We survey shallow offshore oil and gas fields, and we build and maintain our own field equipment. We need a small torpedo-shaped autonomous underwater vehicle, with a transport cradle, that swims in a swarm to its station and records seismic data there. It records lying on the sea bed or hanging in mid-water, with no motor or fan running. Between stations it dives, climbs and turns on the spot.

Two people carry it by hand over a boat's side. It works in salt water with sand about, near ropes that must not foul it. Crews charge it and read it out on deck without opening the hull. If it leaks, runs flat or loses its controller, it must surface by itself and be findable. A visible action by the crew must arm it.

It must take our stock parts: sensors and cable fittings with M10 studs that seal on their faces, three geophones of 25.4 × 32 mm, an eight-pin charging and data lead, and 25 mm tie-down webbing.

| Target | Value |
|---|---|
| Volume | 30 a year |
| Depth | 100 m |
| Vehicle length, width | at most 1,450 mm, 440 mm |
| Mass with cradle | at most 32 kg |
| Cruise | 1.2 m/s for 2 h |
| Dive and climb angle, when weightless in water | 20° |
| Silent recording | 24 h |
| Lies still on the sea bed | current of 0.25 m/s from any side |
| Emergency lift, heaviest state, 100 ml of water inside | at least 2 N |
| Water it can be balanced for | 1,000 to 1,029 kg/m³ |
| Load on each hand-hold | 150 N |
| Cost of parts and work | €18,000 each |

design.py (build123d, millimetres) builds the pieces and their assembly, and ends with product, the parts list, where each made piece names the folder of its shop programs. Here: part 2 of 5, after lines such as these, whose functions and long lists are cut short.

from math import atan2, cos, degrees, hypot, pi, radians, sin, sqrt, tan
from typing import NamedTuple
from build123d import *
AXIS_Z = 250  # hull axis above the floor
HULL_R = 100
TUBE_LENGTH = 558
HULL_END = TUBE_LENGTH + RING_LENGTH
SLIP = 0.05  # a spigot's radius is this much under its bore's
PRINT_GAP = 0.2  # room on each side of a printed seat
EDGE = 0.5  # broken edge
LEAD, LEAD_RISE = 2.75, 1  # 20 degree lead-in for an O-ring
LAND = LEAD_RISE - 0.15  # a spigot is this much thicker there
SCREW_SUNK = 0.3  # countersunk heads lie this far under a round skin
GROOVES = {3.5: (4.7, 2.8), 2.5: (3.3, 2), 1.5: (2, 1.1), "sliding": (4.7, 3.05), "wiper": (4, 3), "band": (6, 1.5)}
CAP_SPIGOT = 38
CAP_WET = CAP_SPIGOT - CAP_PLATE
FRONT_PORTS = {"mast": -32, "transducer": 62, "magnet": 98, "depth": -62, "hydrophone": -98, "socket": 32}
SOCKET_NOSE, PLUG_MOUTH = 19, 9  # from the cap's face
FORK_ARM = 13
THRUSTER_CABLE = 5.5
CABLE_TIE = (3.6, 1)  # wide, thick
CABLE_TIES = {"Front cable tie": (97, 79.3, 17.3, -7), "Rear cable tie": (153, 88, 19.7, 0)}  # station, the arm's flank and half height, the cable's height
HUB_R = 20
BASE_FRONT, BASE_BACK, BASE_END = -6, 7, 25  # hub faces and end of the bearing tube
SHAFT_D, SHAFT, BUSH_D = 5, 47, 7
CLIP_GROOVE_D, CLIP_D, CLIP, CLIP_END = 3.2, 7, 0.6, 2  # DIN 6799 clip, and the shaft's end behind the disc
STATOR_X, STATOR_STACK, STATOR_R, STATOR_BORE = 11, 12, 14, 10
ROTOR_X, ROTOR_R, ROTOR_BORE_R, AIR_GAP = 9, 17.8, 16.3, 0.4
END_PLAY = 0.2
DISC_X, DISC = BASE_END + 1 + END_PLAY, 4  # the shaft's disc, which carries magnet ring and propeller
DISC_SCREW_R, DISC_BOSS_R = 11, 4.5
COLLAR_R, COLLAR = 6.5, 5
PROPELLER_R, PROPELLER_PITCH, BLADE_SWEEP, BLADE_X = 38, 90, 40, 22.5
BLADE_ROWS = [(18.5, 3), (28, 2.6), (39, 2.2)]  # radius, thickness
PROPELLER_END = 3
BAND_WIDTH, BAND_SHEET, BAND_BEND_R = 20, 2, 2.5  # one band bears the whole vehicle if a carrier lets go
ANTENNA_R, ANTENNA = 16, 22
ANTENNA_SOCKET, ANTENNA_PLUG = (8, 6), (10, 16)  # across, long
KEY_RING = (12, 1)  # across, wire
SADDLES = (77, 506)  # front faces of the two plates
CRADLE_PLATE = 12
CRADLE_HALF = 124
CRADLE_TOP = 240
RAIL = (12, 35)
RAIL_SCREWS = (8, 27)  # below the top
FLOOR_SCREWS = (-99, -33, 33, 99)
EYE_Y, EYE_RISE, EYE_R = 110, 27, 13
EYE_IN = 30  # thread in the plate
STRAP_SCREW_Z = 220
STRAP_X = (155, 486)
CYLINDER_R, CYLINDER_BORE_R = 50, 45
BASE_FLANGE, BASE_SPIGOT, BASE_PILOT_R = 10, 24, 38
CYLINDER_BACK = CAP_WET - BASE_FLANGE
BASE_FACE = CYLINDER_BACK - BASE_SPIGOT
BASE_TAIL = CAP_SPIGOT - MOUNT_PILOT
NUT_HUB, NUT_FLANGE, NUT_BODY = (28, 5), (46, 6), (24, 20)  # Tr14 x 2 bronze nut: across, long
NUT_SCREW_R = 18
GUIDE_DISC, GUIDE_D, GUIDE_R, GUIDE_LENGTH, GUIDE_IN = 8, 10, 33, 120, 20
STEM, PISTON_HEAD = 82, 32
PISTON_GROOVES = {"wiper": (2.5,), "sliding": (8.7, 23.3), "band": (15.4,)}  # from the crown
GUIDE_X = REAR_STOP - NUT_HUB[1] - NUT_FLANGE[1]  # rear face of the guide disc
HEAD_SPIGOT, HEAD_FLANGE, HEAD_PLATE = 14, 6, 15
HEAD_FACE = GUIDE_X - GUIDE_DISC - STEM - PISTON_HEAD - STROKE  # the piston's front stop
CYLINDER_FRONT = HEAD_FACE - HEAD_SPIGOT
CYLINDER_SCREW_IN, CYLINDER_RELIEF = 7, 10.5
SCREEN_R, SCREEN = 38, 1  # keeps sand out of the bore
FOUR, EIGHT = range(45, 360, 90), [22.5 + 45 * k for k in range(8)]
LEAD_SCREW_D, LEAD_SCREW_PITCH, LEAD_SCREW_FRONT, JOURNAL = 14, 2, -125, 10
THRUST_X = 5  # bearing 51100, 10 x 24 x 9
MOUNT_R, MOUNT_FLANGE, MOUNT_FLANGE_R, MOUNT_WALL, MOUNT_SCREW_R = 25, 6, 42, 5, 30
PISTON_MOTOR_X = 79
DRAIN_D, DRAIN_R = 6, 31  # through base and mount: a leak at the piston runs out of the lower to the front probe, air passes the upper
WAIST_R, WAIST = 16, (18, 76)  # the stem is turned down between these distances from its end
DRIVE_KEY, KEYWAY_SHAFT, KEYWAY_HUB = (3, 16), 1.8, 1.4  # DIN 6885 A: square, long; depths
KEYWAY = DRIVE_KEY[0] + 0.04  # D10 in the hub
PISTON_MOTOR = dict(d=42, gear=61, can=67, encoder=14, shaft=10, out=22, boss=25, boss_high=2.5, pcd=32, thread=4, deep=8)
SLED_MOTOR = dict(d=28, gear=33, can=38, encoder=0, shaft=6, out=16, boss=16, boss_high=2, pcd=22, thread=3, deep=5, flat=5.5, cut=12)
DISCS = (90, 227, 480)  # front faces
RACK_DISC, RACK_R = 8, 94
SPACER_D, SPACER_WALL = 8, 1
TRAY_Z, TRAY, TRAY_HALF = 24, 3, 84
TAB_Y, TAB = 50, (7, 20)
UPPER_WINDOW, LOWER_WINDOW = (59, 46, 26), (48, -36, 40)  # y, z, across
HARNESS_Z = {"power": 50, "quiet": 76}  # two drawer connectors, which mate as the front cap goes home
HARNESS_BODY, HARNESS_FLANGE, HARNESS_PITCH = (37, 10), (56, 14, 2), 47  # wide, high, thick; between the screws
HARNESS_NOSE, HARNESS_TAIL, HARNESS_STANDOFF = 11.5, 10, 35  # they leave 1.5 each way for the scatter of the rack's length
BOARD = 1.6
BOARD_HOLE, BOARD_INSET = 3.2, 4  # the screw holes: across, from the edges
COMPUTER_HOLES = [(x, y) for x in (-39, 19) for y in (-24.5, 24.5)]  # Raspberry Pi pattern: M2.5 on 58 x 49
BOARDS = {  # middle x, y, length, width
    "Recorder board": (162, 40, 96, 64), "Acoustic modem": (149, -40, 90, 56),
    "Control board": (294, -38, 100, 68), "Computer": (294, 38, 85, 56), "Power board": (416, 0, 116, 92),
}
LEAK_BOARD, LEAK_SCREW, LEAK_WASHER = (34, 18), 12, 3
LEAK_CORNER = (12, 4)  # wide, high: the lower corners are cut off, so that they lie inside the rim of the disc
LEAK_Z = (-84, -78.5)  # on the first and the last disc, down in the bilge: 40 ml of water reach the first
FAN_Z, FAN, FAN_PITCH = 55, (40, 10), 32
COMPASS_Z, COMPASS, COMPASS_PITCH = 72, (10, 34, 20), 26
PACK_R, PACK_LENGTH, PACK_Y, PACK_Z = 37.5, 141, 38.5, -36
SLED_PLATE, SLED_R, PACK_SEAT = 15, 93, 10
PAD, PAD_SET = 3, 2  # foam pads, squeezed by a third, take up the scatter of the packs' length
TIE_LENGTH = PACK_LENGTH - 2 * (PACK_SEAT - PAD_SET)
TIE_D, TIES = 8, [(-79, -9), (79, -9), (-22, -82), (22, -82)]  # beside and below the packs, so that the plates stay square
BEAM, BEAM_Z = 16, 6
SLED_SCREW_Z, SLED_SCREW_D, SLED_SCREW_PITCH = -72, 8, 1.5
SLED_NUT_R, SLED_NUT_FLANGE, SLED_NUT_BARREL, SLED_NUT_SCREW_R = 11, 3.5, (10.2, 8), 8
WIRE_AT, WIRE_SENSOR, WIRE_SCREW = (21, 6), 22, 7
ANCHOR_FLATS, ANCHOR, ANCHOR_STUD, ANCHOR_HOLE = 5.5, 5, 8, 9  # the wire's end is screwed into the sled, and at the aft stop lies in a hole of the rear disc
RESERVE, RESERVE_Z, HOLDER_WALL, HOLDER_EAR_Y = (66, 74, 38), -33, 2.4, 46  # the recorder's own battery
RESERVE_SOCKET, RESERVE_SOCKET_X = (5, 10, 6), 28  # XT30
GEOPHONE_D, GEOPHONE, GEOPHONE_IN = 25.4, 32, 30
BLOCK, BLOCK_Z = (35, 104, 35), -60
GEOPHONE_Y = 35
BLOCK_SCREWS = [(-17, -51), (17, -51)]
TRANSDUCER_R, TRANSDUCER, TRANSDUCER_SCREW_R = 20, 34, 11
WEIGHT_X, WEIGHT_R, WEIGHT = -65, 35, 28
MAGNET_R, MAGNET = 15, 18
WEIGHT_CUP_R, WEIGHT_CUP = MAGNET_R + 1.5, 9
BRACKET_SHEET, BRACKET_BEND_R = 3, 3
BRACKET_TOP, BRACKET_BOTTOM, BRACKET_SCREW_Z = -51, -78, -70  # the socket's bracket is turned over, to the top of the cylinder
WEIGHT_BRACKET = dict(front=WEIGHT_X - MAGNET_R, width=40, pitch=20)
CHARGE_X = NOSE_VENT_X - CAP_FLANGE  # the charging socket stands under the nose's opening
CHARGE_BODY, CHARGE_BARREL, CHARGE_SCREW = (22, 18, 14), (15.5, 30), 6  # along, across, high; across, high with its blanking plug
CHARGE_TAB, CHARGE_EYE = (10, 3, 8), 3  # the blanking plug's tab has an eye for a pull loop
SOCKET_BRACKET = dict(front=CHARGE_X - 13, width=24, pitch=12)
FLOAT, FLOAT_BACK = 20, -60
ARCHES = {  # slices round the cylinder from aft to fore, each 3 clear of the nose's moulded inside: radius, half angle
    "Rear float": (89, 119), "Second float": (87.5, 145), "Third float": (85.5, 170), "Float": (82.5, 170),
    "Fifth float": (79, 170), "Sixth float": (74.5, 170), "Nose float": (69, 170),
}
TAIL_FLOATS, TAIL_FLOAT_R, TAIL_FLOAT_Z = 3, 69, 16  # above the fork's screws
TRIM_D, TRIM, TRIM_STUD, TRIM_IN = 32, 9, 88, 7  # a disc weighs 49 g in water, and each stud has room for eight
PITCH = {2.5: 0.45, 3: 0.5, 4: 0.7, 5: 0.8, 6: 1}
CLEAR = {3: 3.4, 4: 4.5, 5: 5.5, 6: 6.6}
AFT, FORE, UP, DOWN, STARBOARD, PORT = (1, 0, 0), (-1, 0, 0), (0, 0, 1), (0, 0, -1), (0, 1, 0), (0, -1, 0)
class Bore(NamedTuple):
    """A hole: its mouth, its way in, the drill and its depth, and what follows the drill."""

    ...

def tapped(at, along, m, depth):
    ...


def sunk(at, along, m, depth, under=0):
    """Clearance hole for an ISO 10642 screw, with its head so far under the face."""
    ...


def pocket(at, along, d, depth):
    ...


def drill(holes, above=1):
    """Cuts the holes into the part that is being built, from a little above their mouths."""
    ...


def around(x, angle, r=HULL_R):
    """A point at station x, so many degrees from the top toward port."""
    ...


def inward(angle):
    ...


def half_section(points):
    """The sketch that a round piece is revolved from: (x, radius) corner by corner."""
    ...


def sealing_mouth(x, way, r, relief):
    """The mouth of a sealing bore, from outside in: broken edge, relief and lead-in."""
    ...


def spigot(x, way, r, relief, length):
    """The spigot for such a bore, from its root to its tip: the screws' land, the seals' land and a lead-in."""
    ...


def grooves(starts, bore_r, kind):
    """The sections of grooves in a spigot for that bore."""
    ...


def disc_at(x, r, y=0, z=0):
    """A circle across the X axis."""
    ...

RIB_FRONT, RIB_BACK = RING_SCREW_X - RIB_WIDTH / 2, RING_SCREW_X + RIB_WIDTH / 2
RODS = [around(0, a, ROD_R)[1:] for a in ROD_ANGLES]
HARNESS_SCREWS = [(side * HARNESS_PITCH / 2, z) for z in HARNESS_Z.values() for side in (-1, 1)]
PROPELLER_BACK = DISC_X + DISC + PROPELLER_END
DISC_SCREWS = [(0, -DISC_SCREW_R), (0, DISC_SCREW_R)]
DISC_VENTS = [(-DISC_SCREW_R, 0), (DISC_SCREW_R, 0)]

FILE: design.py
def make_propeller(hand=1):
    """Three blades of constant pitch; hand is 1 for right and -1 for left."""
    with BuildPart() as propeller:
        extrude(disc_at(BASE_BACK + 1, HUB_R), PROPELLER_BACK - BASE_BACK - 1)
        for blade in (0, 120, 240):
            for r, thickness in BLADE_ROWS:
                with BuildSketch(Plane(around(BLADE_X, blade, r), x_dir=AFT, z_dir=around(0, blade, 1))):
                    SlotOverall(hypot(2 * pi * r, PROPELLER_PITCH) * BLADE_SWEEP / 360, thickness, rotation=-hand * degrees(atan2(2 * pi * r, PROPELLER_PITCH)))
            loft()
        extrude(disc_at(0, PROPELLER_R), PROPELLER_BACK, mode=Mode.INTERSECT)
        extrude(disc_at(0, ROTOR_R + PRINT_GAP), DISC_X + DISC, mode=Mode.SUBTRACT)
        drill([Bore((PROPELLER_BACK, y, z), FORE, CLEAR[3], PROPELLER_END + 1) for y, z in DISC_SCREWS])
        drill([Bore((PROPELLER_BACK, 0, 0), FORE, 2 * (DISC_BOSS_R + PRINT_GAP), PROPELLER_END + 1)])
        drill([Bore((PROPELLER_BACK, y, z), FORE, 4, PROPELLER_END + 1) for y, z in DISC_VENTS])
    return propeller.part


def make_port_propeller():
    return make_propeller(-1)


def make_starboard_propeller():
    return make_propeller(1)


DISC_R = ROTOR_BORE_R - 0.03  # room for the glue
DISC_OUTSIDE = [
    (PROPELLER_BACK, DISC_BOSS_R - 0.3), (PROPELLER_BACK - 0.3, DISC_BOSS_R), (DISC_X + DISC, DISC_BOSS_R),
    (DISC_X + DISC, DISC_R), (DISC_X + 0.3, DISC_R), (DISC_X, DISC_R - 0.3),
]
DISC_BORE = SHAFT_D - 0.03  # pressed on the shaft; the clip behind it takes the thrust astern
DISC_HOLES = [*[tapped((DISC_X + DISC, y, z), FORE, 3, DISC + 1) for y, z in DISC_SCREWS], *[Bore((DISC_X + DISC, y, z), FORE, 4, DISC + 1) for y, z in DISC_VENTS]]


def make_rotor_disc():
    with BuildPart() as disc:
        revolve(half_section([*DISC_OUTSIDE, (DISC_X, DISC_BORE / 2), (PROPELLER_BACK, DISC_BORE / 2)]), Axis.X)
        drill(DISC_HOLES)
    return disc.part


SHAFT_BACK = PROPELLER_BACK + CLIP_END
SHAFT_FRONT = SHAFT_BACK - SHAFT
SHAFT_OUTSIDE = [(SHAFT_FRONT, SHAFT_D / 2 - EDGE), (SHAFT_FRONT + EDGE, SHAFT_D / 2), (SHAFT_BACK - 0.3, SHAFT_D / 2), (SHAFT_BACK, SHAFT_D / 2 - 0.3)]
CLIP_GROOVE = CLIP + 0.05


def make_thruster_shaft():
    with BuildPart() as shaft:
        revolve(half_section([(SHAFT_FRONT, 0), *SHAFT_OUTSIDE, (SHAFT_BACK, 0)]), Axis.X)
        with BuildSketch():
            with Locations((PROPELLER_BACK, CLIP_GROOVE_D / 2)):
                Rectangle(CLIP_GROOVE, SHAFT_D, align=Align.MIN)
        revolve(axis=Axis.X, mode=Mode.SUBTRACT)
    return shaft.part


COLLAR_BORE = SHAFT_D + 0.02
COLLAR_OUTSIDE = [(COLLAR, COLLAR_R - 0.3), (COLLAR - 0.3, COLLAR_R), (0, COLLAR_R)]
COLLAR_HOLES = [Bore((COLLAR / 2, 0, COLLAR_R), DOWN, 3 - PITCH[3], COLLAR_R, tap=3, tap_depth=COLLAR_R - 1.5)]


def make_collar():
    with BuildPart() as collar:
        revolve(half_section([*COLLAR_OUTSIDE, (0, COLLAR_BORE / 2), (COLLAR, COLLAR_BORE / 2)]), Axis.X)
        drill(COLLAR_HOLES)
    return collar.part


# ---------------------------------------------------------------- cradle

CRADLE_SPAN = SADDLES[1] - SADDLES[0] - CRADLE_PLATE
RAIL_Y = CRADLE_HALF - RAIL[0] / 2
SADDLE_R = HULL_R + BAND_SHEET
RAIL_POINTS = [(side * RAIL_Y, CRADLE_TOP - drop) for side in (-1, 1) for drop in RAIL_SCREWS]
FLOOR_POINTS = [(y, CRADLE_PLATE / 2) for y in FLOOR_SCREWS]
SADDLE_HOLES = [Bore((0, y, z), AFT, CLEAR[5], CRADLE_PLATE + 0.5) for y, z in RAIL_POINTS + FLOOR_POINTS]
EYE_HOLES = [tapped((CRADLE_PLATE / 2, y, CRADLE_TOP), DOWN, 6, EYE_IN + 1) for y in (-EYE_Y, EYE_Y)]


def saddle_outline():
    with BuildSketch(Plane.YZ) as outline:
        Rectangle(2 * CRADLE_HALF, CRADLE_TOP, align=(Align.CENTER, Align.MIN))
        with Locations((0, AXIS_Z)):
            Circle(SADDLE_R, mode=Mode.SUBTRACT)
        fillet(outline.vertices(), 2)
    return outline.sketch


def make_saddle():
    with BuildPart() as saddle:
        extrude(saddle_outline(), CRADLE_PLATE)
        drill(SADDLE_HOLES + EYE_HOLES)
    return saddle.part


RAIL_HOLES = [
    *[tapped((x, 0, -drop), way, 5, 12) for x, way in ((0, AFT), (CRADLE_SPAN, FORE)) for drop in RAIL_SCREWS],
    *[tapped((x - SADDLES[0] - CRADLE_PLATE, -RAIL[0] / 2, STRAP_SCREW_Z - CRADLE_TOP), STARBOARD, 5, RAIL[0] + 2) for x in STRAP_X],
]


def make_rail():
    """Z down from its top face."""
    with BuildPart() as rail:
        Box(CRADLE_SPAN, *RAIL, align=(Align.MIN, Align.CENTER, Align.MAX))
        drill(RAIL_HOLES)
    return rail.part


FLOOR_HOLES = [tapped((x, y, z), way, 5, 15) for x, way in ((0, AFT), (CRADLE_SPAN, FORE)) for y, z in FLOOR_POINTS]


def make_cradle_floor():
    with BuildPart() as floor:
        Box(CRADLE_SPAN, 2 * CRADLE_HALF, CRADLE_PLATE, align=(Align.MIN, Align.CENTER, Align.MIN))
        drill(FLOOR_HOLES)
    return floor.part


# ---------------------------------------------------------------- buoyancy engine

CYLINDER_WALL = CYLINDER_R - CYLINDER_BORE_R
CYLINDER_SCREW_X = (CYLINDER_BACK - CYLINDER_SCREW_IN, CYLINDER_FRONT + CYLINDER_SCREW_IN)
CYLINDER_HOLES = [sunk(around(x, a, CYLINDER_R), inward(a), 4, CYLINDER_WALL + 1, SCREW_SUNK) for x in CYLINDER_SCREW_X for a in EIGHT]
CYLINDER_INSIDE = [
    (CYLINDER_FRONT, CYLINDER_BORE_R + LEAD_RISE), (CYLINDER_FRONT + LEAD, CYLINDER_BORE_R),
    *sealing_mouth(CYLINDER_BACK, -1, CYLINDER_BORE_R, CYLINDER_RELIEF)[::-1],  # all seals go in by this end
]


def make_cylinder():
    with BuildPart() as cylinder:
        revolve(half_section([*CYLINDER_INSIDE, (CYLINDER_BACK, CYLINDER_R), (CYLINDER_FRONT, CYLINDER_R)]), Axis.X)
        drill(CYLINDER_HOLES)
    return cylinder.part


BASE_FRONT_OUTSIDE = [*spigot(CYLINDER_BACK, -1, CYLINDER_BORE_R, CYLINDER_RELIEF, BASE_SPIGOT)[::-1], (CYLINDER_BACK, CYLINDER_R), (CAP_WET, CYLINDER_R)]
BASE_REAR_OUTSIDE = [(BASE_TAIL, BASE_PILOT_R - SLIP - LEAD_RISE), (BASE_TAIL - LEAD, BASE_PILOT_R - SLIP), (CAP_WET, BASE_PILOT_R - SLIP), (CAP_WET, CYLINDER_R)]
BASE_BORE_R = 7
THRUST_SEAT = [(BASE_FACE, 12.8), (BASE_FACE + 0.3, 12.5), (THRUST_X + 5.5, 12.5), (THRUST_X + 6, 12.05), (THRUST_X + 9, 12.05), (THRUST_X + 9, BASE_BORE_R)]  # bearing 51100
BEARING_X = BASE_TAIL - 8
BEARING_R = 13.015  # bearing 6000, set with retaining compound
BEARING_SEAT = [(BASE_TAIL, BEARING_R + EDGE), (BASE_TAIL - EDGE, BEARING_R), (BEARING_X, BEARING_R), (BEARING_X, 10.5), (BEARING_X - 1, 10.5), (BEARING_X - 1, BASE_BORE_R)]
BASE_GROOVES = (BASE_FACE + 4, CAP_WET + 4)
BASE_RADIAL = [tapped(around(CYLINDER_SCREW_X[0], a, CYLINDER_BORE_R + LAND), inward(a), 4, 11.5) for a in EIGHT]
BASE_FRONT_HOLES = [Bore((BASE_FACE, y, 0), AFT, GUIDE_D - 0.2, GUIDE_IN + 1.5, ream=GUIDE_D - 0.03) for y in (-GUIDE_R, GUIDE_R)]
BASE_REAR_HOLES = [
    *[tapped(around(BASE_TAIL, a, MOUNT_SCREW_R), FORE, 4, 10) for a in FOUR],
    *[Bore((BASE_TAIL, 0, z), FORE, DRAIN_D, BASE_TAIL - BASE_FACE + 1) for z in (-DRAIN_R, DRAIN_R)],
]


def make_cylinder_base():
    with BuildPart() as base:
        revolve(half_section(BASE_FRONT_OUTSIDE + BASE_REAR_OUTSIDE[-2::-1] + BEARING_SEAT + THRUST_SEAT[::-1]), Axis.X)
        revolve(grooves(BASE_GROOVES[:1], CYLINDER_BORE_R, 3.5), Axis.X, mode=Mode.SUBTRACT)
        revolve(grooves(BASE_GROOVES[1:], BASE_PILOT_R, 2.5), Axis.X, mode=Mode.SUBTRACT)
        drill(BASE_RADIAL + BASE_FRONT_HOLES + BASE_REAR_HOLES)
    return base.part


# Piston: X from the rear end of its stem
PISTON_FACE = -STEM - PISTON_HEAD
PISTON_R = CYLINDER_BORE_R - 0.2  # only the guide band touches the bore
STEM_R = NUT_FLANGE[0] / 2
PISTON_STEM = [(0, STEM_R - EDGE), (-EDGE, STEM_R), (-STEM, STEM_R), (-STEM, PISTON_R - LEAD_RISE), (-STEM - LEAD, PISTON_R)]
PISTON_CROWN = [(PISTON_FACE, PISTON_R - EDGE), (PISTON_FACE + EDGE, PISTON_R), (-STEM - LEAD, PISTON_R)]
PISTON_GROOVE_X = {kind: [PISTON_FACE + x for x in starts] for kind, starts in PISTON_GROOVES.items()}
PISTON_BORE = Bore((0, 0, 0), FORE, NUT_BODY[0] + 0.25, GUIDE_X - GUIDE_DISC - LEAD_SCREW_FRONT + 1)
PISTON_HOLES = [tapped(around(0, a, NUT_SCREW_R), FORE, 4, 13) for a in FOUR]


def make_piston():
    with BuildPart() as piston:
        revolve(half_section([(0, 0), *PISTON_STEM, *PISTON_CROWN[-2::-1], (PISTON_FACE, 0)]), Axis.X)
        for kind, starts in PISTON_GROOVE_X.items():
            revolve(grooves(starts, CYLINDER_BORE_R, kind), Axis.X, mode=Mode.SUBTRACT)
        with BuildSketch():
            with Locations((-WAIST[1], WAIST_R)):
                Rectangle(WAIST[1] - WAIST[0], STEM_R, align=Align.MIN)
        revolve(axis=Axis.X, mode=Mode.SUBTRACT)
        drill([PISTON_BORE, *PISTON_HOLES])
    return piston.part


GUIDE_DISC_R = CYLINDER_BORE_R - 0.15
GUIDE_OUTSIDE = [(0, GUIDE_DISC_R - EDGE), (-EDGE, GUIDE_DISC_R), (-GUIDE_DISC, GUIDE_DISC_R)]
GUIDE_HOLES = [
    *[Bore(around(0, a, NUT_SCREW_R), FORE, CLEAR[4], GUIDE_DISC + 1) for a in FOUR],
    *[Bore((0, y, 0), FORE, GUIDE_D + 0.2, GUIDE_DISC + 1) for y in (-GUIDE_R, GUIDE_R)],
    *[Bore((0, 0, z), FORE, GUIDE_D + 0.2, GUIDE_DISC + 1) for z in (-GUIDE_R, GUIDE_R)],  # drain and vent
]


def make_guide_disc():
    with BuildPart() as disc:
        revolve(half_section([(0, 0), *GUIDE_OUTSIDE, (-GUIDE_DISC, 0)]), Axis.X)
        drill([Bore((0, 0, 0), FORE, PISTON_BORE.d, GUIDE_DISC + 1), *GUIDE_HOLES])
    return disc.part


HEAD_FRONT = CYLINDER_FRONT - HEAD_FLANGE
HEAD_PORT, HEAD_PORT_R = 10, 29
HEAD_OUTSIDE = [(HEAD_FACE, CYLINDER_BORE_R - 1.1), (HEAD_FACE - 1, CYLINDER_BORE_R - 0.1), (CYLINDER_FRONT, CYLINDER_BORE_R - 0.1), (CYLINDER_FRONT, CYLINDER_R)]
HEAD_NOSE = [(HEAD_FRONT, CYLINDER_R - 3), (HEAD_FRONT + 3, CYLINDER_R), (CYLINDER_FRONT, CYLINDER_R)]
HEAD_FLOOR = HEAD_FRONT + HEAD_PLATE
HEAD_RADIAL = [tapped(around(CYLINDER_SCREW_X[1], a, CYLINDER_BORE_R - 0.1), inward(a), 4, 11.5) for a in EIGHT]
TRANSDUCER_POINTS = [(-TRANSDUCER_SCREW_R, 0), (TRANSDUCER_SCREW_R, 0)]
HEAD_HOLES = [  # the head is solid up to the piston, whose full stroke drives the air out
    *[Bore(around(HEAD_FRONT, a - EIGHT[0], HEAD_PORT_R), AFT, HEAD_PORT, HEAD_FACE - HEAD_FRONT + 1) for a in EIGHT],  # the sea comes in here, through the screen
    *[Bore((HEAD_FRONT, y, z), AFT, CLEAR[4], HEAD_FACE - HEAD_FRONT + 1) for y, z in TRANSDUCER_POINTS],
]
HEAD_COUNTERBORES = [pocket((HEAD_FACE, y, z), FORE, 8, HEAD_FACE - HEAD_FLOOR) for y, z in TRANSDUCER_POINTS]


def make_cylinder_head():
    with BuildPart() as head:
        revolve(half_section([*HEAD_OUTSIDE, *HEAD_NOSE[-2::-1], (HEAD_FRONT, 0), (HEAD_FACE, 0)]), Axis.X)
        drill(HEAD_RADIAL + HEAD_HOLES + HEAD_COUNTERBORES)
    return head.part


MOUNT_FLOOR = PISTON_MOTOR_X - MOUNT_WALL
MOUNT_FACE = BASE_TAIL + 0.3  # clear of the base, so that the screws clamp the cap between the two

MOUNT_FRONT = [(MOUNT_FACE, BASE_PILOT_R - SLIP - 0.3), (MOUNT_FACE + 0.3, BASE_PILOT_R - SLIP), (CAP_SPIGOT, BASE_PILOT_R - SLIP), (CAP_SPIGOT, MOUNT_FLANGE_R), (CAP_SPIGOT + MOUNT_FLANGE, MOUNT_FLANGE_R)]
MOUNT_REAR = [(PISTON_MOTOR_X, MOUNT_R - EDGE), (PISTON_MOTOR_X - EDGE, MOUNT_R), (CAP_SPIGOT + MOUNT_FLANGE, MOUNT_R), (CAP_SPIGOT + MOUNT_FLANGE, MOUNT_FLANGE_R)]
MOUNT_BOSS_R = PISTON_MOTOR["boss"] / 2 + SLIP
MOUNT_INSIDE = [(MOUNT_FACE, MOUNT_R - 4), (MOUNT_FLOOR, MOUNT_R - 4), (MOUNT_FLOOR, MOUNT_BOSS_R), (PISTON_MOTOR_X, MOUNT_BOSS_R)]
SET_SCREW_X = (47, 66)
MOUNT_HOLES = [
    *[Bore(around(CAP_SPIGOT + MOUNT_FLANGE, a, MOUNT_SCREW_R), FORE, CLEAR[4], MOUNT_FLANGE + 3) for a in FOUR],
    *[Bore(around(PISTON_MOTOR_X, a, PISTON_MOTOR["pcd"] / 2), FORE, CLEAR[4], MOUNT_WALL + 1) for a in FOUR],
    *[Bore((MOUNT_FACE, 0, z), AFT, DRAIN_D, MOUNT_FLANGE + 3) for z in (-DRAIN_R, DRAIN_R)],
    Bore((SET_SCREW_X[1], 0, MOUNT_R), DOWN, 8, 6),  # for the key of the coupling's set screw
]


def make_motor_mount():
    with BuildPart() as mount:
        revolve(half_section(MOUNT_FRONT + MOUNT_REAR[-2::-1] + MOUNT_INSIDE[::-1]), Axis.X)
        drill(MOUNT_HOLES)
    return mount.part


COUPLING_R, COUPLING_END, COUPLING_BORE = 11, MOUNT_FLOOR - 1, JOURNAL + 0.02
COUPLING_NOSE = BASE_TAIL + 2  # bears on the ball bearing's inner ring alone
COUPLING_OUTSIDE = [(BASE_TAIL, 7.5), (COUPLING_NOSE, 7.5), (COUPLING_NOSE, COUPLING_R - EDGE), (COUPLING_NOSE + EDGE, COUPLING_R), (COUPLING_END, COUPLING_R)]
JOURNAL_END = 56
COUPLING_HOLES = [Bore((x, 0, COUPLING_R), DOWN, 5 - PITCH[5], COUPLING_R, tap=5, tap_depth=COUPLING_R - 2) for x in SET_SCREW_X]


def make_piston_coupling():
    """Two keys carry the torque; the first set screw, in a notch of the journal, keeps the lead screw from being drawn out."""
    with BuildPart() as coupling:
        revolve(half_section([*COUPLING_OUTSIDE, (COUPLING_END, COUPLING_BORE / 2), (BASE_TAIL, COUPLING_BORE / 2)]), Axis.X)
        Box(2 * COUPLING_END, JOURNAL / 2 + KEYWAY_HUB, KEYWAY, align=(Align.MIN, Align.MIN, Align.CENTER), mode=Mode.SUBTRACT)
        drill(COUPLING_HOLES)
    return coupling.part


# ---------------------------------------------------------------- rack and battery sled

SLED_MOTOR_SCREWS = [(0, SLED_SCREW_Z + side * SLED_MOTOR["pcd"] / 2) for side in (-1, 1)]
LEAK_SCREWS = [[(side * LEAK_SCREW, z) for side in (-1, 1)] for z in LEAK_Z]
FAN_SCREWS = [(a * FAN_PITCH / 2, FAN_Z + a * FAN_PITCH / 2) for a in (-1, 1)]
COMPASS_SCREWS = [(side * COMPASS_PITCH / 2, COMPASS_Z) for side in (-1, 1)]
WIRE_SCREWS = [(WIRE_AT[0] + side * WIRE_SCREW, WIRE_AT[1] - side * WIRE_SCREW) for side in (-1, 1)]
HOLDER_SCREWS = [(side * HOLDER_EAR_Y, RESERVE_Z) for side in (-1, 1)]
pair = lambda y, z, d: [(-y, z, d), (y, z, d)]
threaded = lambda points, m: [tapped((0, y, z), AFT, m, RACK_DISC + 2) for y, z in points]
DISC_WINDOWS = [  # y, z, across
    [*pair(*UPPER_WINDOW), *pair(*LOWER_WINDOW), (0, 0, 56)],
    [*pair(*UPPER_WINDOW), *pair(*LOWER_WINDOW), (0, 45, 22)],
    [*pair(*UPPER_WINDOW), (0, FAN_Z, FAN[0] - 3), *pair(73, -30, 20)],
]
DISC_RECESSES = [[], [pocket((0, 0, SLED_SCREW_Z), AFT, SLED_MOTOR["boss"] + 0.2, SLED_MOTOR["boss_high"] + 0.5)], []]
ROD_HOLES = [Bore((0, y, z), AFT, CLEAR[5], RACK_DISC + 1) for y, z in RODS]
DISC_DRILLED = [
    threaded(LEAK_SCREWS[0] + HARNESS_SCREWS, 3),
    [
        *threaded(COMPASS_SCREWS, 3), sunk((0, 0, BEAM_Z), AFT, 5, RACK_DISC + 1), *[Bore((0, y, z), AFT, CLEAR[3], RACK_DISC + 1) for y, z in SLED_MOTOR_SCREWS],
        Bore((0, 0, SLED_SCREW_Z), AFT, SLED_MOTOR["shaft"] + 1, RACK_DISC + 1),  # the coupling bears behind it and spares the motor's bearing
    ],
    [
        *threaded(LEAK_SCREWS[1] + FAN_SCREWS + HOLDER_SCREWS, 3), sunk((RACK_DISC, 0, BEAM_Z), FORE, 5, RACK_DISC + 1),
        *[sunk((0, y, z), AFT, 3, RACK_DISC + 1) for y, z in WIRE_SCREWS], Bore((0, *WIRE_AT), AFT, ANCHOR_HOLE, RACK_DISC + 1),
        Bore((0, 0, SLED_SCREW_Z), AFT, BUSH_D - 0.2, RACK_DISC + 2, ream=BUSH_D),
    ],
]


def tab_slots():
    with BuildSketch(Plane.YZ) as slots:
        with Locations([(y, TRAY_Z + TRAY / 2) for y in (-TAB_Y, TAB_Y)]):
            SlotCenterToCenter(TAB[1], TRAY + 0.3)
    return slots.sketch


def harness_windows():
    with BuildSketch(Plane.YZ) as windows:
        with Locations([(0, z) for z in HARNESS_Z.values()]):
            RectangleRounded(HARNESS_BODY[0] + 0.4, HARNESS_BODY[1] + 0.4, 2)
    return windows.sketch


def rack_disc(which):
    with BuildPart() as disc:
        extrude(disc_at(0, RACK_R), RACK_DISC)
        for y, z, d in DISC_WINDOWS[which]:
            extrude(disc_at(0, d / 2, y, z), RACK_DISC, mode=Mode.SUBTRACT)
        extrude(tab_slots(), RACK_DISC, mode=Mode.SUBTRACT)
        if which == 0:
            extrude(harness_windows(), RACK_DISC, mode=Mode.SUBTRACT)
        drill(DISC_RECESSES[which] + ROD_HOLES + DISC_DRILLED[which])
    return disc.part


def make_front_disc():
    return rack_disc(0)


def make_middle_disc():
    return rack_disc(1)


def make_rear_disc():
    return rack_disc(2)


REAR_DRY = HULL_END - CAP_SPIGOT  # inner face of the rear cap
RACK_FOOT = TUBE_LENGTH + RIB_FRONT
BAYS = [(start + RACK_DISC, end) for start, end in zip(DISCS, (*DISCS[1:], RACK_FOOT))]


def spacer(bay):
    with BuildPart() as tube:
        with BuildSketch(Plane.YZ):
            Circle(SPACER_D / 2)
            Circle(SPACER_D / 2 - SPACER_WALL, mode=Mode.SUBTRACT)
        extrude(amount=BAYS[bay][1] - BAYS[bay][0])
    return tube.part


def make_front_spacer():
    return spacer(0)


def make_middle_spacer():
    return spacer(1)


def make_rear_spacer():
    return spacer(2)


def board_holes(name):
    """From the board's middle."""
    if name == "Computer":
        return COMPUTER_HOLES
    _, _, length, width = BOARDS[name]
    return [(a * (length / 2 - BOARD_INSET), b * (width / 2 - BOARD_INSET)) for a in (-1, 1) for b in (-1, 1)]


def standoff_points(names):
    return [(BOARDS[name][0] + x, BOARDS[name][1] + y) for name in names for x, y in board_holes(name)]


TRAY_BOARDS = (["Recorder board", "Acoustic modem"], ["Control board", "Power board"])
tray_threads = lambda names, m: [tapped((x, y, TRAY), DOWN, m, TRAY + 1) for x, y in standoff_points(names)]
TRAY_HOLES = [tray_threads(TRAY_BOARDS[0], 3), tray_threads(TRAY_BOARDS[1], 3) + tray_threads(["Computer"], 2.5)]
TRAY_SLOTS = [[(208, -56, 18, 26)], [(414, y, 112, 14) for y in (-57, 57)]]  # for cables: x, y, long, wide
TRAY_WINDOWS = [[(x, y, length - 22, width - 18) for x, y, length, width in map(BOARDS.get, names)] for names in TRAY_BOARDS]  # under the boards, to save weight


def tray_outline(bay):
    """In the hull's X and Y. Two trays share the middle disc's slots, so their tabs are short there."""
    start, end = BAYS[bay]
    front, back = (TAB[0], TAB[0] / 2) if bay == 0 else (TAB[0] / 2, TAB[0])
    with BuildSketch() as outline:
        with Locations((start + 0.1, 0)):
            RectangleRounded(end - start - 0.2, 2 * TRAY_HALF, 3, align=(Align.MIN, Align.CENTER))
        with Locations([(start - front, y) for y in (-TAB_Y, TAB_Y)]):
            Rectangle(end - start + front + back, TAB[1], align=(Align.MIN, Align.CENTER))
        for x, y, length, width in TRAY_SLOTS[bay] + TRAY_WINDOWS[bay]:
            with Locations((x, y)):
                RectangleRounded(length, width, 5, mode=Mode.SUBTRACT)
    return outline.sketch


def tray(bay):
    with BuildPart() as plate:
        extrude(tray_outline(bay), TRAY)
        drill(TRAY_HOLES[bay])
    return plate.part


def make_front_tray():
    return tray(0)


def make_main_tray():
    return tray(1)


def bare_board(length, width, holes, d=BOARD_HOLE):
    with BuildPart() as board:
        with BuildSketch():
            Rectangle(length, width)
            with Locations(holes):
                Circle(d / 2, mode=Mode.SUBTRACT)
        extrude(amount=BOARD)
    return board.part


def make_power_board():
    return bare_board(*BOARDS["Power board"][2:], board_holes("Power board"))


def make_control_board():
    return bare_board(*BOARDS["Control board"][2:], board_holes("Control board"))


def make_recorder_board():
    return bare_board(*BOARDS["Recorder board"][2:], board_holes("Recorder board"))


def leak_probe_corners():
    x, y = LEAK_BOARD[0] / 2, LEAK_BOARD[1] / 2
    half = [(x - LEAK_CORNER[0], -y), (x, LEAK_CORNER[1] - y), (x, y)]
    return [*half, *[(-x, y) for x, y in half[::-1]]]


def make_leak_probe():
    with BuildPart() as probe:
        with BuildSketch():
            Polygon(*leak_probe_corners(), align=None)
            with GridLocations(2 * LEAK_SCREW, 0, 2, 1):
                Circle(BOARD_HOLE / 2, mode=Mode.SUBTRACT)
        extrude(amount=BOARD)
    return probe.part


BEAM_LENGTH = BAYS[1][1] - BAYS[1][0]
BEAM_HOLES = [tapped((0, 0, 0), AFT, 5, 12), tapped((BEAM_LENGTH, 0, 0), FORE, 5, 12)]


def make_beam():
    with BuildPart() as beam:
        Box(BEAM_LENGTH, BEAM, BEAM, align=(Align.MIN, Align.CENTER, Align.CENTER))
        drill(BEAM_HOLES)
    return beam.part


# Sled plates: X from the face that the packs sit in, outward
SLED_TOP, SLED_SHOULDER = BEAM_Z + 14, 4
PACK_SEAT_D, PACK_WINDOW = 2 * (PACK_R + 0.15), 50
TIE_HOLES = [sunk((SLED_PLATE, y, z), FORE, 4, SLED_PLATE + 0.5) for y, z in TIES]
ANCHOR_THREAD = tapped((SLED_PLATE, *WIRE_AT), FORE, 3, ANCHOR_STUD + 2)
SLED_NUT_HOLES = [
    Bore((0, 0, SLED_SCREW_Z), AFT, SLED_NUT_BARREL[0] + 1.3, SLED_PLATE + 0.5),
    *[tapped((0, side * SLED_NUT_SCREW_R, SLED_SCREW_Z), AFT, 3, 8.5) for side in (-1, 1)],
]


def sled_outline():
    with BuildSketch(Plane.YZ) as outline:
        Circle(SLED_R)
        Polygon((-HULL_R, -HULL_R), (HULL_R, -HULL_R), (HULL_R, SLED_SHOULDER), (34, SLED_SHOULDER), (18, SLED_TOP), (-18, SLED_TOP), (-34, SLED_SHOULDER), (-HULL_R, SLED_SHOULDER), align=None, mode=Mode.INTERSECT)
        fillet(outline.vertices(), 6)
    return outline.sketch


def beam_hole():
    """A square that slides on the beam, its corners relieved for the cutter."""
    with BuildSketch(Plane.YZ) as hole:
        with Locations((0, BEAM_Z)):
            Rectangle(BEAM + 0.2, BEAM + 0.2)
            with GridLocations(BEAM - 2, BEAM - 2, 2, 2):
                Circle(2.6)
    return hole.sketch


def coupling_slot():
    with BuildSketch(Plane.YZ) as slot:
        with Locations((0, SLED_SCREW_Z)):
            SlotOverall(33, 17, rotation=90)
    return slot.sketch


def sled_plate(holes, cut_outs):
    with BuildPart() as plate:
        extrude(sled_outline(), SLED_PLATE)
        for sketch in (beam_hole(), *cut_outs):
            extrude(sketch, SLED_PLATE, mode=Mode.SUBTRACT)
        for y in (-PACK_Y, PACK_Y):
            drill([pocket((0, y, PACK_Z), AFT, PACK_SEAT_D, PACK_SEAT), pocket((0, y, PACK_Z), AFT, PACK_WINDOW, SLED_PLATE + 1)])
        drill(TIE_HOLES + holes)
    return plate.part


def make_front_sled_plate():
    return sled_plate([], [coupling_slot()])


def make_rear_sled_plate():
    return sled_plate([*SLED_NUT_HOLES, ANCHOR_THREAD], [])


TIE_END_HOLES = [tapped((0, 0, 0), AFT, 4, 12), tapped((TIE_LENGTH, 0, 0), FORE, 4, 12)]


def make_sled_tie():
    with BuildPart() as tie:
        extrude(disc_at(0, TIE_D / 2), TIE_LENGTH)
        drill(TIE_END_HOLES)
    return tie.part


SLEEVE_R, SLEEVE, SLEEVE_BORE, SLEEVE_SCREWS = 7, 20, SLED_MOTOR["shaft"] + 0.02, (5, 15)
SLEEVE_X = BAYS[1][0] + END_PLAY
SLEEVE_OUTSIDE = [(SLEEVE, SLEEVE_R - EDGE), (SLEEVE - EDGE, SLEEVE_R), (0, SLEEVE_R)]
SLEEVE_HOLES = [Bore((x, 0, -SLEEVE_R), UP, 3 - PITCH[3], SLEEVE_R, tap=3, tap_depth=SLEEVE_R - 1.5) for x in SLEEVE_SCREWS]


def make_sled_coupling():
    with BuildPart() as coupling:
        revolve(half_section([*SLEEVE_OUTSIDE, (0, SLEEVE_BORE / 2), (SLEEVE, SLEEVE_BORE / 2)]), Axis.X)
        drill(SLEEVE_HOLES)
    return coupling.part


def pack_pad_outline():
    with BuildSketch(Plane.YZ) as outline:
        Circle(PACK_R - 0.5)
        Circle(PACK_WINDOW / 2, mode=Mode.SUBTRACT)
    return outline.sketch


def holder_pad_outline():
    with BuildSketch(Plane.YZ) as outline:
        RectangleRounded(RESERVE[1] - 4, RESERVE[2] - 4, 8)
    return outline.sketch


def make_pack_pad():
    return foam_slice(pack_pad_outline(), PAD)


def make_holder_pad():
    return foam_slice(holder_pad_outline(), PAD)


HOLDER_EAR = 4


def make_battery_holder():
    """A cup over the recorder's battery; X from its rim."""
    length, width, height = RESERVE
    with BuildPart() as holder:
        with BuildSketch(Plane.YZ):
            RectangleRounded(width + 2 * (HOLDER_WALL + PRINT_GAP), height + 2 * (HOLDER_WALL + PRINT_GAP), 8 + HOLDER_WALL)
        extrude(amount=length + PAD_SET + HOLDER_WALL)
        with BuildSketch(Plane.YZ):
            SlotCenterToCenter(2 * HOLDER_EAR_Y, 12)
        extrude(amount=HOLDER_EAR)
        with BuildSketch(Plane.YZ):
            RectangleRounded(width + 2 * PRINT_GAP, height + 2 * PRINT_GAP, 8)
        extrude(amount=length + PAD_SET, mode=Mode.SUBTRACT)
        drill([Bore((0, y, 0), AFT, CLEAR[3], HOLDER_EAR + 1) for y, _ in HOLDER_SCREWS])
        with BuildSketch():  # open toward the rim, so that the cup comes off past the lead
            SlotCenterPoint((0, 0), (RESERVE_SOCKET_X, 0), RESERVE_SOCKET[1] + 4)
        extrude(amount=height, mode=Mode.SUBTRACT)
    return holder.part


# ---------------------------------------------------------------- geophone block, floats and weights

GEOPHONE_SEAT = GEOPHONE_D + 0.2  # room for the epoxy
GEOPHONE_SEATS = [  # one for each direction; X from the cap's face, Z from the block's middle
    pocket((BLOCK[0], 0, 0), FORE, GEOPHONE_SEAT, GEOPHONE_IN),
    pocket((BLOCK[0] / 2, -BLOCK[1] / 2, 0), STARBOARD, GEOPHONE_SEAT, GEOPHONE_IN),
    pocket((BLOCK[0] / 2, GEOPHONE_Y, BLOCK[2] / 2), DOWN, GEOPHONE_SEAT, GEOPHONE_IN),
]
BLOCK_HOLES = [Bore((BLOCK[0], y, z - BLOCK_Z), FORE, CLEAR[4], BLOCK[0] + 0.5) for y, z in BLOCK_SCREWS]
BLOCK_COUNTERBORES = [pocket(hole.at, FORE, 8, 2) for hole in BLOCK_HOLES]


def make_geophone_block():
    with BuildPart() as block:
        Box(*BLOCK, align=(Align.MIN, Align.CENTER, Align.CENTER))
        drill(GEOPHONE_SEATS + BLOCK_HOLES + BLOCK_COUNTERBORES)
    return block.part


def float_outline(name):
    r, half_angle = ARCHES[name]
    with BuildSketch(Plane.YZ) as outline:
        Circle(r)
        Circle(CYLINDER_R + PRINT_GAP, mode=Mode.SUBTRACT)
        Polygon((0, 0), *[around(0, a, 4 * r)[1:] for a in (half_angle, 180, -half_angle)], align=None, mode=Mode.SUBTRACT)
        with Locations(around(0, FRONT_PORTS["transducer"], CYLINDER_R + 3)[1:]):  # way for the transducer's cable
            Circle(6, mode=Mode.SUBTRACT)
    return outline.sketch


def tail_float_outline():
    with BuildSketch(Plane.YZ) as outline:
        Circle(TAIL_FLOAT_R)
        with Locations((0, TAIL_FLOAT_Z)):
            Rectangle(2 * HULL_R, HULL_R, align=(Align.CENTER, Align.MIN), mode=Mode.INTERSECT)
    return outline.sketch


def foam_slice(outline, thickness=FLOAT):
    with BuildPart() as foam:
        extrude(outline, thickness)
    return foam.part


def make_rear_float():
    return foam_slice(float_outline("Rear float"))


def make_second_float():
    return foam_slice(float_outline("Second float"))


def make_third_float():
    return foam_slice(float_outline("Third float"))


def make_float():
    return foam_slice(float_outline("Float"))


def make_fifth_float():
    return foam_slice(float_outline("Fifth float"))


def make_sixth_float():
    return foam_slice(float_outline("Sixth float"))


def make_nose_float():
    return foam_slice(float_outline("Nose float"))


def make_tail_float():
    return foam_slice(tail_float_outline())


TRIM_HOLE = Bore((0, 0, TRIM), DOWN, CLEAR[5], TRIM + 1)


def make_trim_disc():
    with BuildPart() as disc:
        Cylinder(TRIM_D / 2, TRIM, align=(Align.CENTER, Align.CENTER, Align.MIN))
        drill([TRIM_HOLE])
    return disc.part


MAGNET_SCREW = sunk((WEIGHT_X, 0, BRACKET_TOP), DOWN, 3, BRACKET_SHEET + 1)
CHARGE_HOLES = [sunk((CHARGE_X + side * CHARGE_SCREW, 0, BRACKET_TOP), DOWN, 3, BRACKET_SHEET + 1) for side in (-1, 1)]


def angle_bracket(holes, front, width, pitch):
    """Its foot lies on the front cap, its arm runs forward along the cylinder."""
    inner_x, inner_z = CAP_WET - BRACKET_SHEET, BRACKET_TOP - BRACKET_SHEET
    with BuildPart() as bracket:
        with BuildSketch(Plane.XZ):
            with BuildLine():
                FilletPolyline((front, BRACKET_TOP), (CAP_WET, BRACKET_TOP), (CAP_WET, BRACKET_BOTTOM), radius=BRACKET_BEND_R + BRACKET_SHEET)
                FilletPolyline((front, inner_z), (inner_x, inner_z), (inner_x, BRACKET_BOTTOM), radius=BRACKET_BEND_R)
                Line((front, BRACKET_TOP), (front, inner_z))
                Line((CAP_WET, BRACKET_BOTTOM), (inner_x, BRACKET_BOTTOM))
            make_face()
        extrude(amount=width / 2, both=True)
        drill([*holes, *[Bore((inner_x, side * pitch / 2, BRACKET_SCREW_Z), AFT, CLEAR[4], BRACKET_SHEET + 1) for side in (-1, 1)]])
    return bracket.part


def make_weight_bracket():
    return angle_bracket([MAGNET_SCREW], **WEIGHT_BRACKET)


def make_socket_bracket():
    return angle_bracket(CHARGE_HOLES, **SOCKET_BRACKET)


WEIGHT_OUTSIDE = [(WEIGHT, WEIGHT_R - 2), (WEIGHT - 2, WEIGHT_R), (1, WEIGHT_R), (0, WEIGHT_R - 1)]
WEIGHT_INSIDE = [(0, WEIGHT_CUP_R + 2), (WEIGHT_CUP, WEIGHT_CUP_R)]  # tapered, so that it falls off the magnet at any pitch


def make_drop_weight():
    with BuildPart() as weight:
        revolve(half_section([(WEIGHT, 0), *WEIGHT_OUTSIDE, *WEIGHT_INSIDE, (WEIGHT_CUP, 0)]), Axis.X)
    return weight.part


# ---------------------------------------------------------------- bought parts

LOW, HIGH = (Align.CENTER, Align.CENTER, Align.MIN), (Align.CENTER, Align.CENTER, Align.MAX)
SOCKET_HEADS = {2.5: (4.5, 2), 3: (5.5, 2.5), 4: (7, 3), 5: (8.5, 4)}  # ISO 4762: across, key
BUTTON_HEADS = {3: (5.7, 1.65, 2), 4: (7.6, 2.2, 2.5), 5: (9.5, 2.75, 3)}  # ISO 7380: across, high, key
PAN_HEADS = {2.2: (4.2, 1.8), 2.9: (5.5, 2.4)}
NUTS = {5: (8, 4.7), 6: (10, 5.2), 10: (16, 5)}  # across flats, high


def key_socket(top, key, depth):
    with BuildSketch(Plane.XY.offset(top)) as socket:
        RegularPolygon(key / 2, 6, major_radius=False)
    extrude(socket.sketch, -depth, mode=Mode.SUBTRACT)


def make_socket_screw(m, length):
    across, key = SOCKET_HEADS[m]
    with BuildPart() as screw:
        Cylinder(across / 2, m, align=LOW)
        Cylinder(m / 2, length, align=HIGH)
        key_socket(m, key, 0.55 * m)
    return screw.part


def make_button_screw(m, length):
    across, high, key = BUTTON_HEADS[m]
    with BuildPart() as screw:
        with BuildSketch(Plane.XZ):
            with BuildLine():
                Polyline((0.2 * across, high), (0, high), (0, -length), (m / 2, -length), (m / 2, 0), (across / 2, 0), (across / 2, 0.15 * high))
                RadiusArc((across / 2, 0.15 * high), (0.2 * across, high), -0.6 * across)
            make_face()
        revolve()
        key_socket(high, key, 0.6 * high)
    return screw.part


def make_countersunk_screw(m, length):
    with BuildPart() as screw:
        Cone(m / 2, 1.12 * m, 0.62 * m, align=HIGH)
        Cylinder(m / 2, length, align=HIGH)
        key_socket(0, BUTTON_HEADS[m][2], 0.44 * m)
    return screw.part


def make_tapping_screw(d, length):
    across, high = PAN_HEADS[d]
    with BuildPart() as screw:
        Cylinder(across / 2, high, align=LOW)
        fillet(screw.edges().sort_by(Axis.Z)[-1], 0.4 * high)
        with Locations((0, 0, high)):
            Box(d, 0.5, high, mode=Mode.SUBTRACT)
            Box(0.5, d, high, mode=Mode.SUBTRACT)
        Cylinder(d / 2, length - 0.8 * d, align=HIGH)
        with Locations((0, 0, -length)):
            Cone(0.1 * d, d / 2, 0.8 * d, align=LOW)
    return screw.part


def make_set_screw(m, length):
    with BuildPart() as screw:
        Cylinder(m / 2, length, align=HIGH)
        chamfer(screw.edges().sort_by(Axis.Z)[0], 0.12 * m)
        key_socket(0, m / 2, 0.4 * length)
    return screw.part


def make_nut(m):
    flats, high = NUTS[m]
    with BuildPart() as nut:
        with BuildSketch():
            RegularPolygon(flats / 2, 6, major_radius=False)
            Circle(m / 2, mode=Mode.SUBTRACT)
        extrude(amount=high)
    return nut.part


def make_sleeve(outside, bore, length, align=LOW):
    """Along Z: a washer, insert, bearing ring, pin or rod."""
    with BuildPart() as sleeve:
        Cylinder(outside / 2, length, align=align)
        if bore:
            Cylinder(bore / 2, length, align=align, mode=Mode.SUBTRACT)
    return sleeve.part


def make_dowel(d, length):
    with BuildPart() as pin:
        Cylinder(d / 2, length, align=LOW)
        chamfer(pin.edges().filter_by(GeomType.CIRCLE), d / 10)
    return pin.part


def make_clip():
    with BuildPart() as clip:
        with BuildSketch():
            Circle(CLIP_D / 2)
            Circle(CLIP_GROOVE_D / 2, mode=Mode.SUBTRACT)
            Rectangle(CLIP_D, 0.85 * CLIP_GROOVE_D, align=(Align.MIN, Align.CENTER), mode=Mode.SUBTRACT)
        extrude(amount=CLIP)
    return clip.part


def harness_half():
    """What both halves of a drawer connector have: a flange ahead of x = 0."""
    with BuildPart() as half:
        with BuildSketch(Plane.YZ):
            RectangleRounded(*HARNESS_FLANGE[:2], 3)
            with GridLocations(HARNESS_PITCH, 0, 2, 1):
                Circle(CLEAR[3] / 2, mode=Mode.SUBTRACT)
        extrude(amount=-HARNESS_FLANGE[2])
    return half.part


def make_harness_socket():
    """X from the face of its flange that lies on the disc."""
    with BuildPart() as socket:
        with BuildSketch(Plane.YZ.offset(HARNESS_TAIL)):
            RectangleRounded(*HARNESS_BODY, 2)
        extrude(amount=-HARNESS_TAIL - HARNESS_FLANGE[2] - HARNESS_NOSE)
        chamfer(socket.edges().group_by(Axis.X)[0], 1)
        add(harness_half())
    return socket.part


def make_harness_plug():
    """X from the floor of its funnel. The body floats in its flange"""
    wide, high = HARNESS_BODY
    with BuildPart() as shell:
        with BuildSketch(Plane.YZ):
            RectangleRounded(wide + 4, high + 4, 3)
            RectangleRounded(wide + 0.2, high + 0.2, 2, mode=Mode.SUBTRACT)
        extrude(amount=HARNESS_NOSE)
        chamfer(shell.faces().sort_by(Axis.X)[-1].inner_wires()[0].edges(), 1.2)
        with BuildSketch(Plane.YZ):
            RectangleRounded(wide, high, 2)
        extrude(amount=-HARNESS_FLANGE[2] - HARNESS_TAIL)
        add(harness_half())
    return shell.part


def make_o_ring(bore, cord):
    """bore: of the groove that it is stretched on."""
    with BuildPart() as ring:
        Torus((bore + cord) / 2, cord / 2)
    return ring.part


def make_wiper():
    """X from the front of its groove; the lip faces the sea."""
    width, depth = GROOVES["wiper"]
    root = CYLINDER_BORE_R - depth
    with BuildPart() as wiper:
        revolve(half_section([(0, root), (width, root), (width, PISTON_R - 0.2), (width / 2, PISTON_R - 0.2), (0, CYLINDER_BORE_R + 0.2)]), Axis.X)
    return wiper.part


def make_guide_band():
    width, depth = GROOVES["band"]
    with BuildPart() as band:
        Cylinder(CYLINDER_BORE_R - 0.03, width - 0.2)
        Cylinder(CYLINDER_BORE_R - depth, width, mode=Mode.SUBTRACT)
        with Locations(Location((CYLINDER_BORE_R, 0, 0), (45, 0, 0))):  # scarf cut
            Box(4 * depth, 2, 3 * width, mode=Mode.SUBTRACT)
    return band.part


def make_screen():
    with BuildPart() as screen:
        extrude(disc_at(0, SCREEN_R), -SCREEN)
        drill([Bore((0, y, z), FORE, CLEAR[4], SCREEN + 1) for y, z in TRANSDUCER_POINTS])
    return screen.part


def make_standoff(m, high):
    with BuildPart() as standoff:
        with BuildSketch():
            RegularPolygon((m + 2.5) / 2, 6, major_radius=False)
        extrude(amount=high)
        Cylinder(m / 2, 6, align=HIGH)
        drill([pocket((0, 0, high), DOWN, m, 5)])
    return standoff.part


def make_bush():
    """Flanged plastic bush 5 x 7 x 5, oversize for its press, which leaves the shaft 0.08 of play; its flange stands on z = 0."""
    with BuildPart() as bush:
        Cylinder(5.5, 1, align=LOW)
        Cylinder(BUSH_D / 2 + 0.02, 4, align=HIGH)
        Cylinder(SHAFT_D / 2 + 0.06, 10, mode=Mode.SUBTRACT)
    return bush.part


def make_eye_bolt():
    """Z from the plate; a lock nut stands on the thread under its neck."""
    neck = NUTS[6][1] + 1
    with BuildPart() as bolt:
        with Locations((0, 0, neck)):
            Cylinder(3, EYE_IN + neck, align=HIGH)
            Cylinder(3.8, EYE_RISE - EYE_R - neck, align=LOW)
        with Locations(Location((0, 0, EYE_RISE), (90, 0, 0))):
            Torus(EYE_R, 2.3)
        with Locations((0, 0, EYE_RISE - EYE_R + 1)):
            Box(11, 5.6, 3.6)
    return bolt.part


def make_key_ring():
    across, wire = KEY_RING
    with BuildPart() as ring:
        Torus((across - wire) / 2, wire / 2)
    return ring.part


def make_cable_tie(name):
    """Round the fork's port arm and the cable beside it, with its head and stub below."""
    _, flank, half, z = CABLE_TIES[name]
    wide, thick = CABLE_TIE
    with BuildSketch() as bundle:
        with Locations((FORK_ARM / 2 - flank, 0)):
            RectangleRounded(FORK_ARM + 1, 2 * half + 0.6, 5)
        with Locations((-flank - THRUSTER_CABLE / 2 - 0.5, z)):
            Circle(THRUSTER_CABLE / 2)
        Polygon((-flank, 0), (-flank - 0.5, half - 4), (-flank - THRUSTER_CABLE - 0.5, z + 1), (-flank - THRUSTER_CABLE - 0.5, z - 1), (-flank - 0.5, 4 - half), align=None)
    with BuildPart() as tie:
        with BuildSketch(Plane.YZ):
            add(offset(bundle.sketch, thick, mode=Mode.PRIVATE))
            with Locations((3 - flank, -half)):
                Rectangle(5, 4.5, align=(Align.CENTER, Align.MAX))
                Rectangle(thick, 10, align=(Align.CENTER, Align.MAX))
            add(bundle.sketch, mode=Mode.SUBTRACT)
        extrude(amount=wide / 2, both=True)
    return tie.part


def make_fitting(body, bore=0, stem=22):
    """An M10 hull fitting with its face seal. X from its seat along the stem; body: (x, radius) ahead of the hexagon."""
    with BuildPart() as fitting:
        with BuildSketch(Plane.YZ):
            RegularPolygon(8, 6, major_radius=False)
        extrude(amount=-7)
        extrude(disc_at(0, 5), stem)
        revolve(half_section([(-7, 0), *body, (body[-1][0], 0)]), Axis.X)
        if bore:
            drill([Bore((stem, 0, 0), FORE, bore, stem - body[-1][0] + 1)])
    return fitting.part


def make_penetrator():
    return make_fitting([(-7, 7), (-15, 7), (-17, 5)], bore=5.6)


def make_depth_sensor():
    return make_fitting([(-7, 7.5), (-13, 7.5), (-14, 6.5)])


def make_hydrophone():
    return make_fitting([(-7, 6), (-20, 6), (-24, 9), (-62, 9), (-67, 7), (-69, 3)])

def make_charge_socket():
    """Upright, with its cable outlet to the side and the tab of its blanking plug on top."""
    across, high = CHARGE_BARREL
    with BuildPart() as socket:
        Box(*CHARGE_BODY, align=LOW)
        fillet(socket.edges().filter_by(Axis.Z), 4)
        Cylinder(across / 2, high, align=LOW)
        with Locations((0, 0, high)):
            Box(*CHARGE_TAB, align=LOW)
        drill([Bore((0, -CHARGE_TAB[1] / 2, high + CHARGE_EYE), STARBOARD, CHARGE_EYE, CHARGE_TAB[1] + 1)])
        drill([pocket((side * CHARGE_SCREW, 0, 0), UP, 3, 6) for side in (-1, 1)])
    return socket.part


def make_tail_socket(thread, *_):
    return make_fitting([(-7, thread / 2), (-SOCKET_NOSE, thread / 2)])


def make_tail_plug(thread, across, length):
    """A locking sleeve and a boot; X from its socket's seat."""
    mouth, r = -PLUG_MOUTH, across / 2
    with BuildPart() as shell:
        revolve(half_section([(mouth, 0), (mouth, r), (mouth - 0.6 * length, r), (mouth - length, r / 2), (mouth - length, 0)]), Axis.X)
        drill([pocket((mouth, 0, 0), FORE, thread, SOCKET_NOSE - PLUG_MOUTH)])
    return shell.part


def make_vacuum_port():
    return make_fitting([(-7, 6), (-9, 6), (-9, 7.8), (-19, 7.8), (-20, 6.8)])


def make_relief_valve():
    return make_fitting([(-7, 7.5), (-22, 7.5), (-24, 5.5)])


def make_pinger():
    with BuildPart() as pinger:
        revolve(half_section([(30, 0), (30, 5), (0, 5), (0, 9), (-10, 9), (-12, 13), (-30, 13), (-30, 0)]), Axis.X)
        fillet(pinger.edges().filter_by(GeomType.CIRCLE).sort_by(Axis.X)[0], 8)
    return pinger.part


def make_transducer():
    with BuildPart() as transducer:
        extrude(disc_at(0, TRANSDUCER_R), -TRANSDUCER)
        fillet(transducer.edges().filter_by(GeomType.CIRCLE).sort_by(Axis.X)[0], 12)
        drill([pocket((0, y, z), FORE, 4, 10) for y, z in TRANSDUCER_POINTS])
    return transducer.part


def make_antenna():
    with BuildPart() as antenna:
        Cylinder(ANTENNA_R, ANTENNA, align=HIGH)
        Cylinder(ANTENNA_SOCKET[0] / 2, ANTENNA + ANTENNA_SOCKET[1], align=HIGH)
    return antenna.part


def make_antenna_plug():
    with BuildPart() as shell:
        Cylinder(ANTENNA_PLUG[0] / 2, ANTENNA_PLUG[1], align=HIGH)
        drill([pocket((0, 0, 0), DOWN, *ANTENNA_SOCKET)])
    return shell.part


def make_geophone():
    with BuildPart() as geophone:
        Cylinder(GEOPHONE_D / 2, GEOPHONE, align=LOW)
        chamfer(geophone.edges().filter_by(GeomType.CIRCLE), 0.8)
        with Locations((-6, 0, GEOPHONE), (6, 0, GEOPHONE)):
            Cylinder(0.7, 3, align=LOW)
    return geophone.part


def make_release_magnet():
    with BuildPart() as magnet:
        Cylinder(MAGNET_R, MAGNET, align=HIGH)
        drill([pocket((0, 0, 0), DOWN, 3, 8)])
    return magnet.part


def make_stator():
    """Nine teeth, each with its winding, in the thruster's coordinates."""
    with BuildPart() as stator:
        with BuildSketch(Plane.YZ.offset(STATOR_X)):
            Circle(STATOR_R)
            Circle(STATOR_R - 1.2, mode=Mode.SUBTRACT)
            with PolarLocations(STATOR_R, 9, 20):
                Rectangle(4, 1.8, mode=Mode.SUBTRACT)
            with PolarLocations(STATOR_R - 4.5, 9):
                Rectangle(7.5, 2.6)
            Circle(STATOR_BORE / 2 + 2)
            Circle(STATOR_BORE / 2 + 0.05, mode=Mode.SUBTRACT)
        extrude(amount=STATOR_STACK)
        with BuildSketch(Plane.YZ.offset(STATOR_X - 2)):
            with PolarLocations(STATOR_R - 4.1, 9):
                Rectangle(4.6, 5)
        extrude(amount=STATOR_STACK + 4)
    return stator.part


def make_magnet_ring():
    with BuildPart() as ring:
        with BuildSketch(Plane.YZ.offset(ROTOR_X)):
            Circle(ROTOR_R)
            Circle(ROTOR_BORE_R, mode=Mode.SUBTRACT)
        extrude(amount=DISC_X + DISC - ROTOR_X)
        with BuildSketch(Plane.YZ.offset(STATOR_X)):
            with PolarLocations(STATOR_R + AIR_GAP, 12):
                Rectangle(2, 6, align=(Align.MIN, Align.CENTER))
        extrude(amount=STATOR_STACK)
    return ring.part


def make_gearbox(d, gear, boss, boss_high, pcd, thread, deep, shaft, **_):
    """Its face is at x = 0, the shaft points forward."""
    with BuildPart() as box:
        extrude(disc_at(0, d / 2), gear)
        chamfer(box.edges().filter_by(GeomType.CIRCLE), 0.4)
        extrude(disc_at(0, boss / 2), -boss_high)
        drill([pocket(around(0, a, pcd / 2), AFT, thread, deep) for a in FOUR], above=0)
        drill([pocket((-boss_high, 0, 0), AFT, shaft + 0.2, deep + boss_high)])
    return box.part


def make_motor_can(d, gear, can, encoder, **_):
    with BuildPart() as motor:
        extrude(disc_at(gear, d / 2 - 0.15), can)
        fillet(motor.edges().filter_by(GeomType.CIRCLE).sort_by(Axis.X)[-1], 1)
        extrude(disc_at(gear + can, 0.45 * d if encoder else 0.16 * d), encoder or 2)
    return motor.part


def make_sled_motor_shaft(shaft, flat, out, cut, deep, **_):
    with BuildPart() as pin:
        extrude(disc_at(-out, shaft / 2), out + deep)
        with Locations((cut / 2 - out, 0, flat)):
            Box(cut, shaft, shaft, mode=Mode.SUBTRACT)
    return pin.part


JOURNAL_FLAT = 4  # from the axis


def key_plane(x):
    return Plane((x, JOURNAL / 2 - KEYWAY_SHAFT, 0), x_dir=AFT, z_dir=STARBOARD)


def keyway(x):
    with BuildSketch(key_plane(x)) as slot:
        SlotOverall(*DRIVE_KEY[::-1])
    extrude(slot.sketch, JOURNAL, mode=Mode.SUBTRACT)


def make_drive_key():
    with BuildPart() as key:
        with BuildSketch():
            SlotOverall(*DRIVE_KEY[::-1])
        extrude(amount=DRIVE_KEY[0])
    return key.part


def make_piston_motor_shaft(shaft, out, deep, **_):
    with BuildPart() as pin:
        extrude(disc_at(-out, shaft / 2), out + deep)
        keyway(SET_SCREW_X[1] - PISTON_MOTOR_X)
    return pin.part
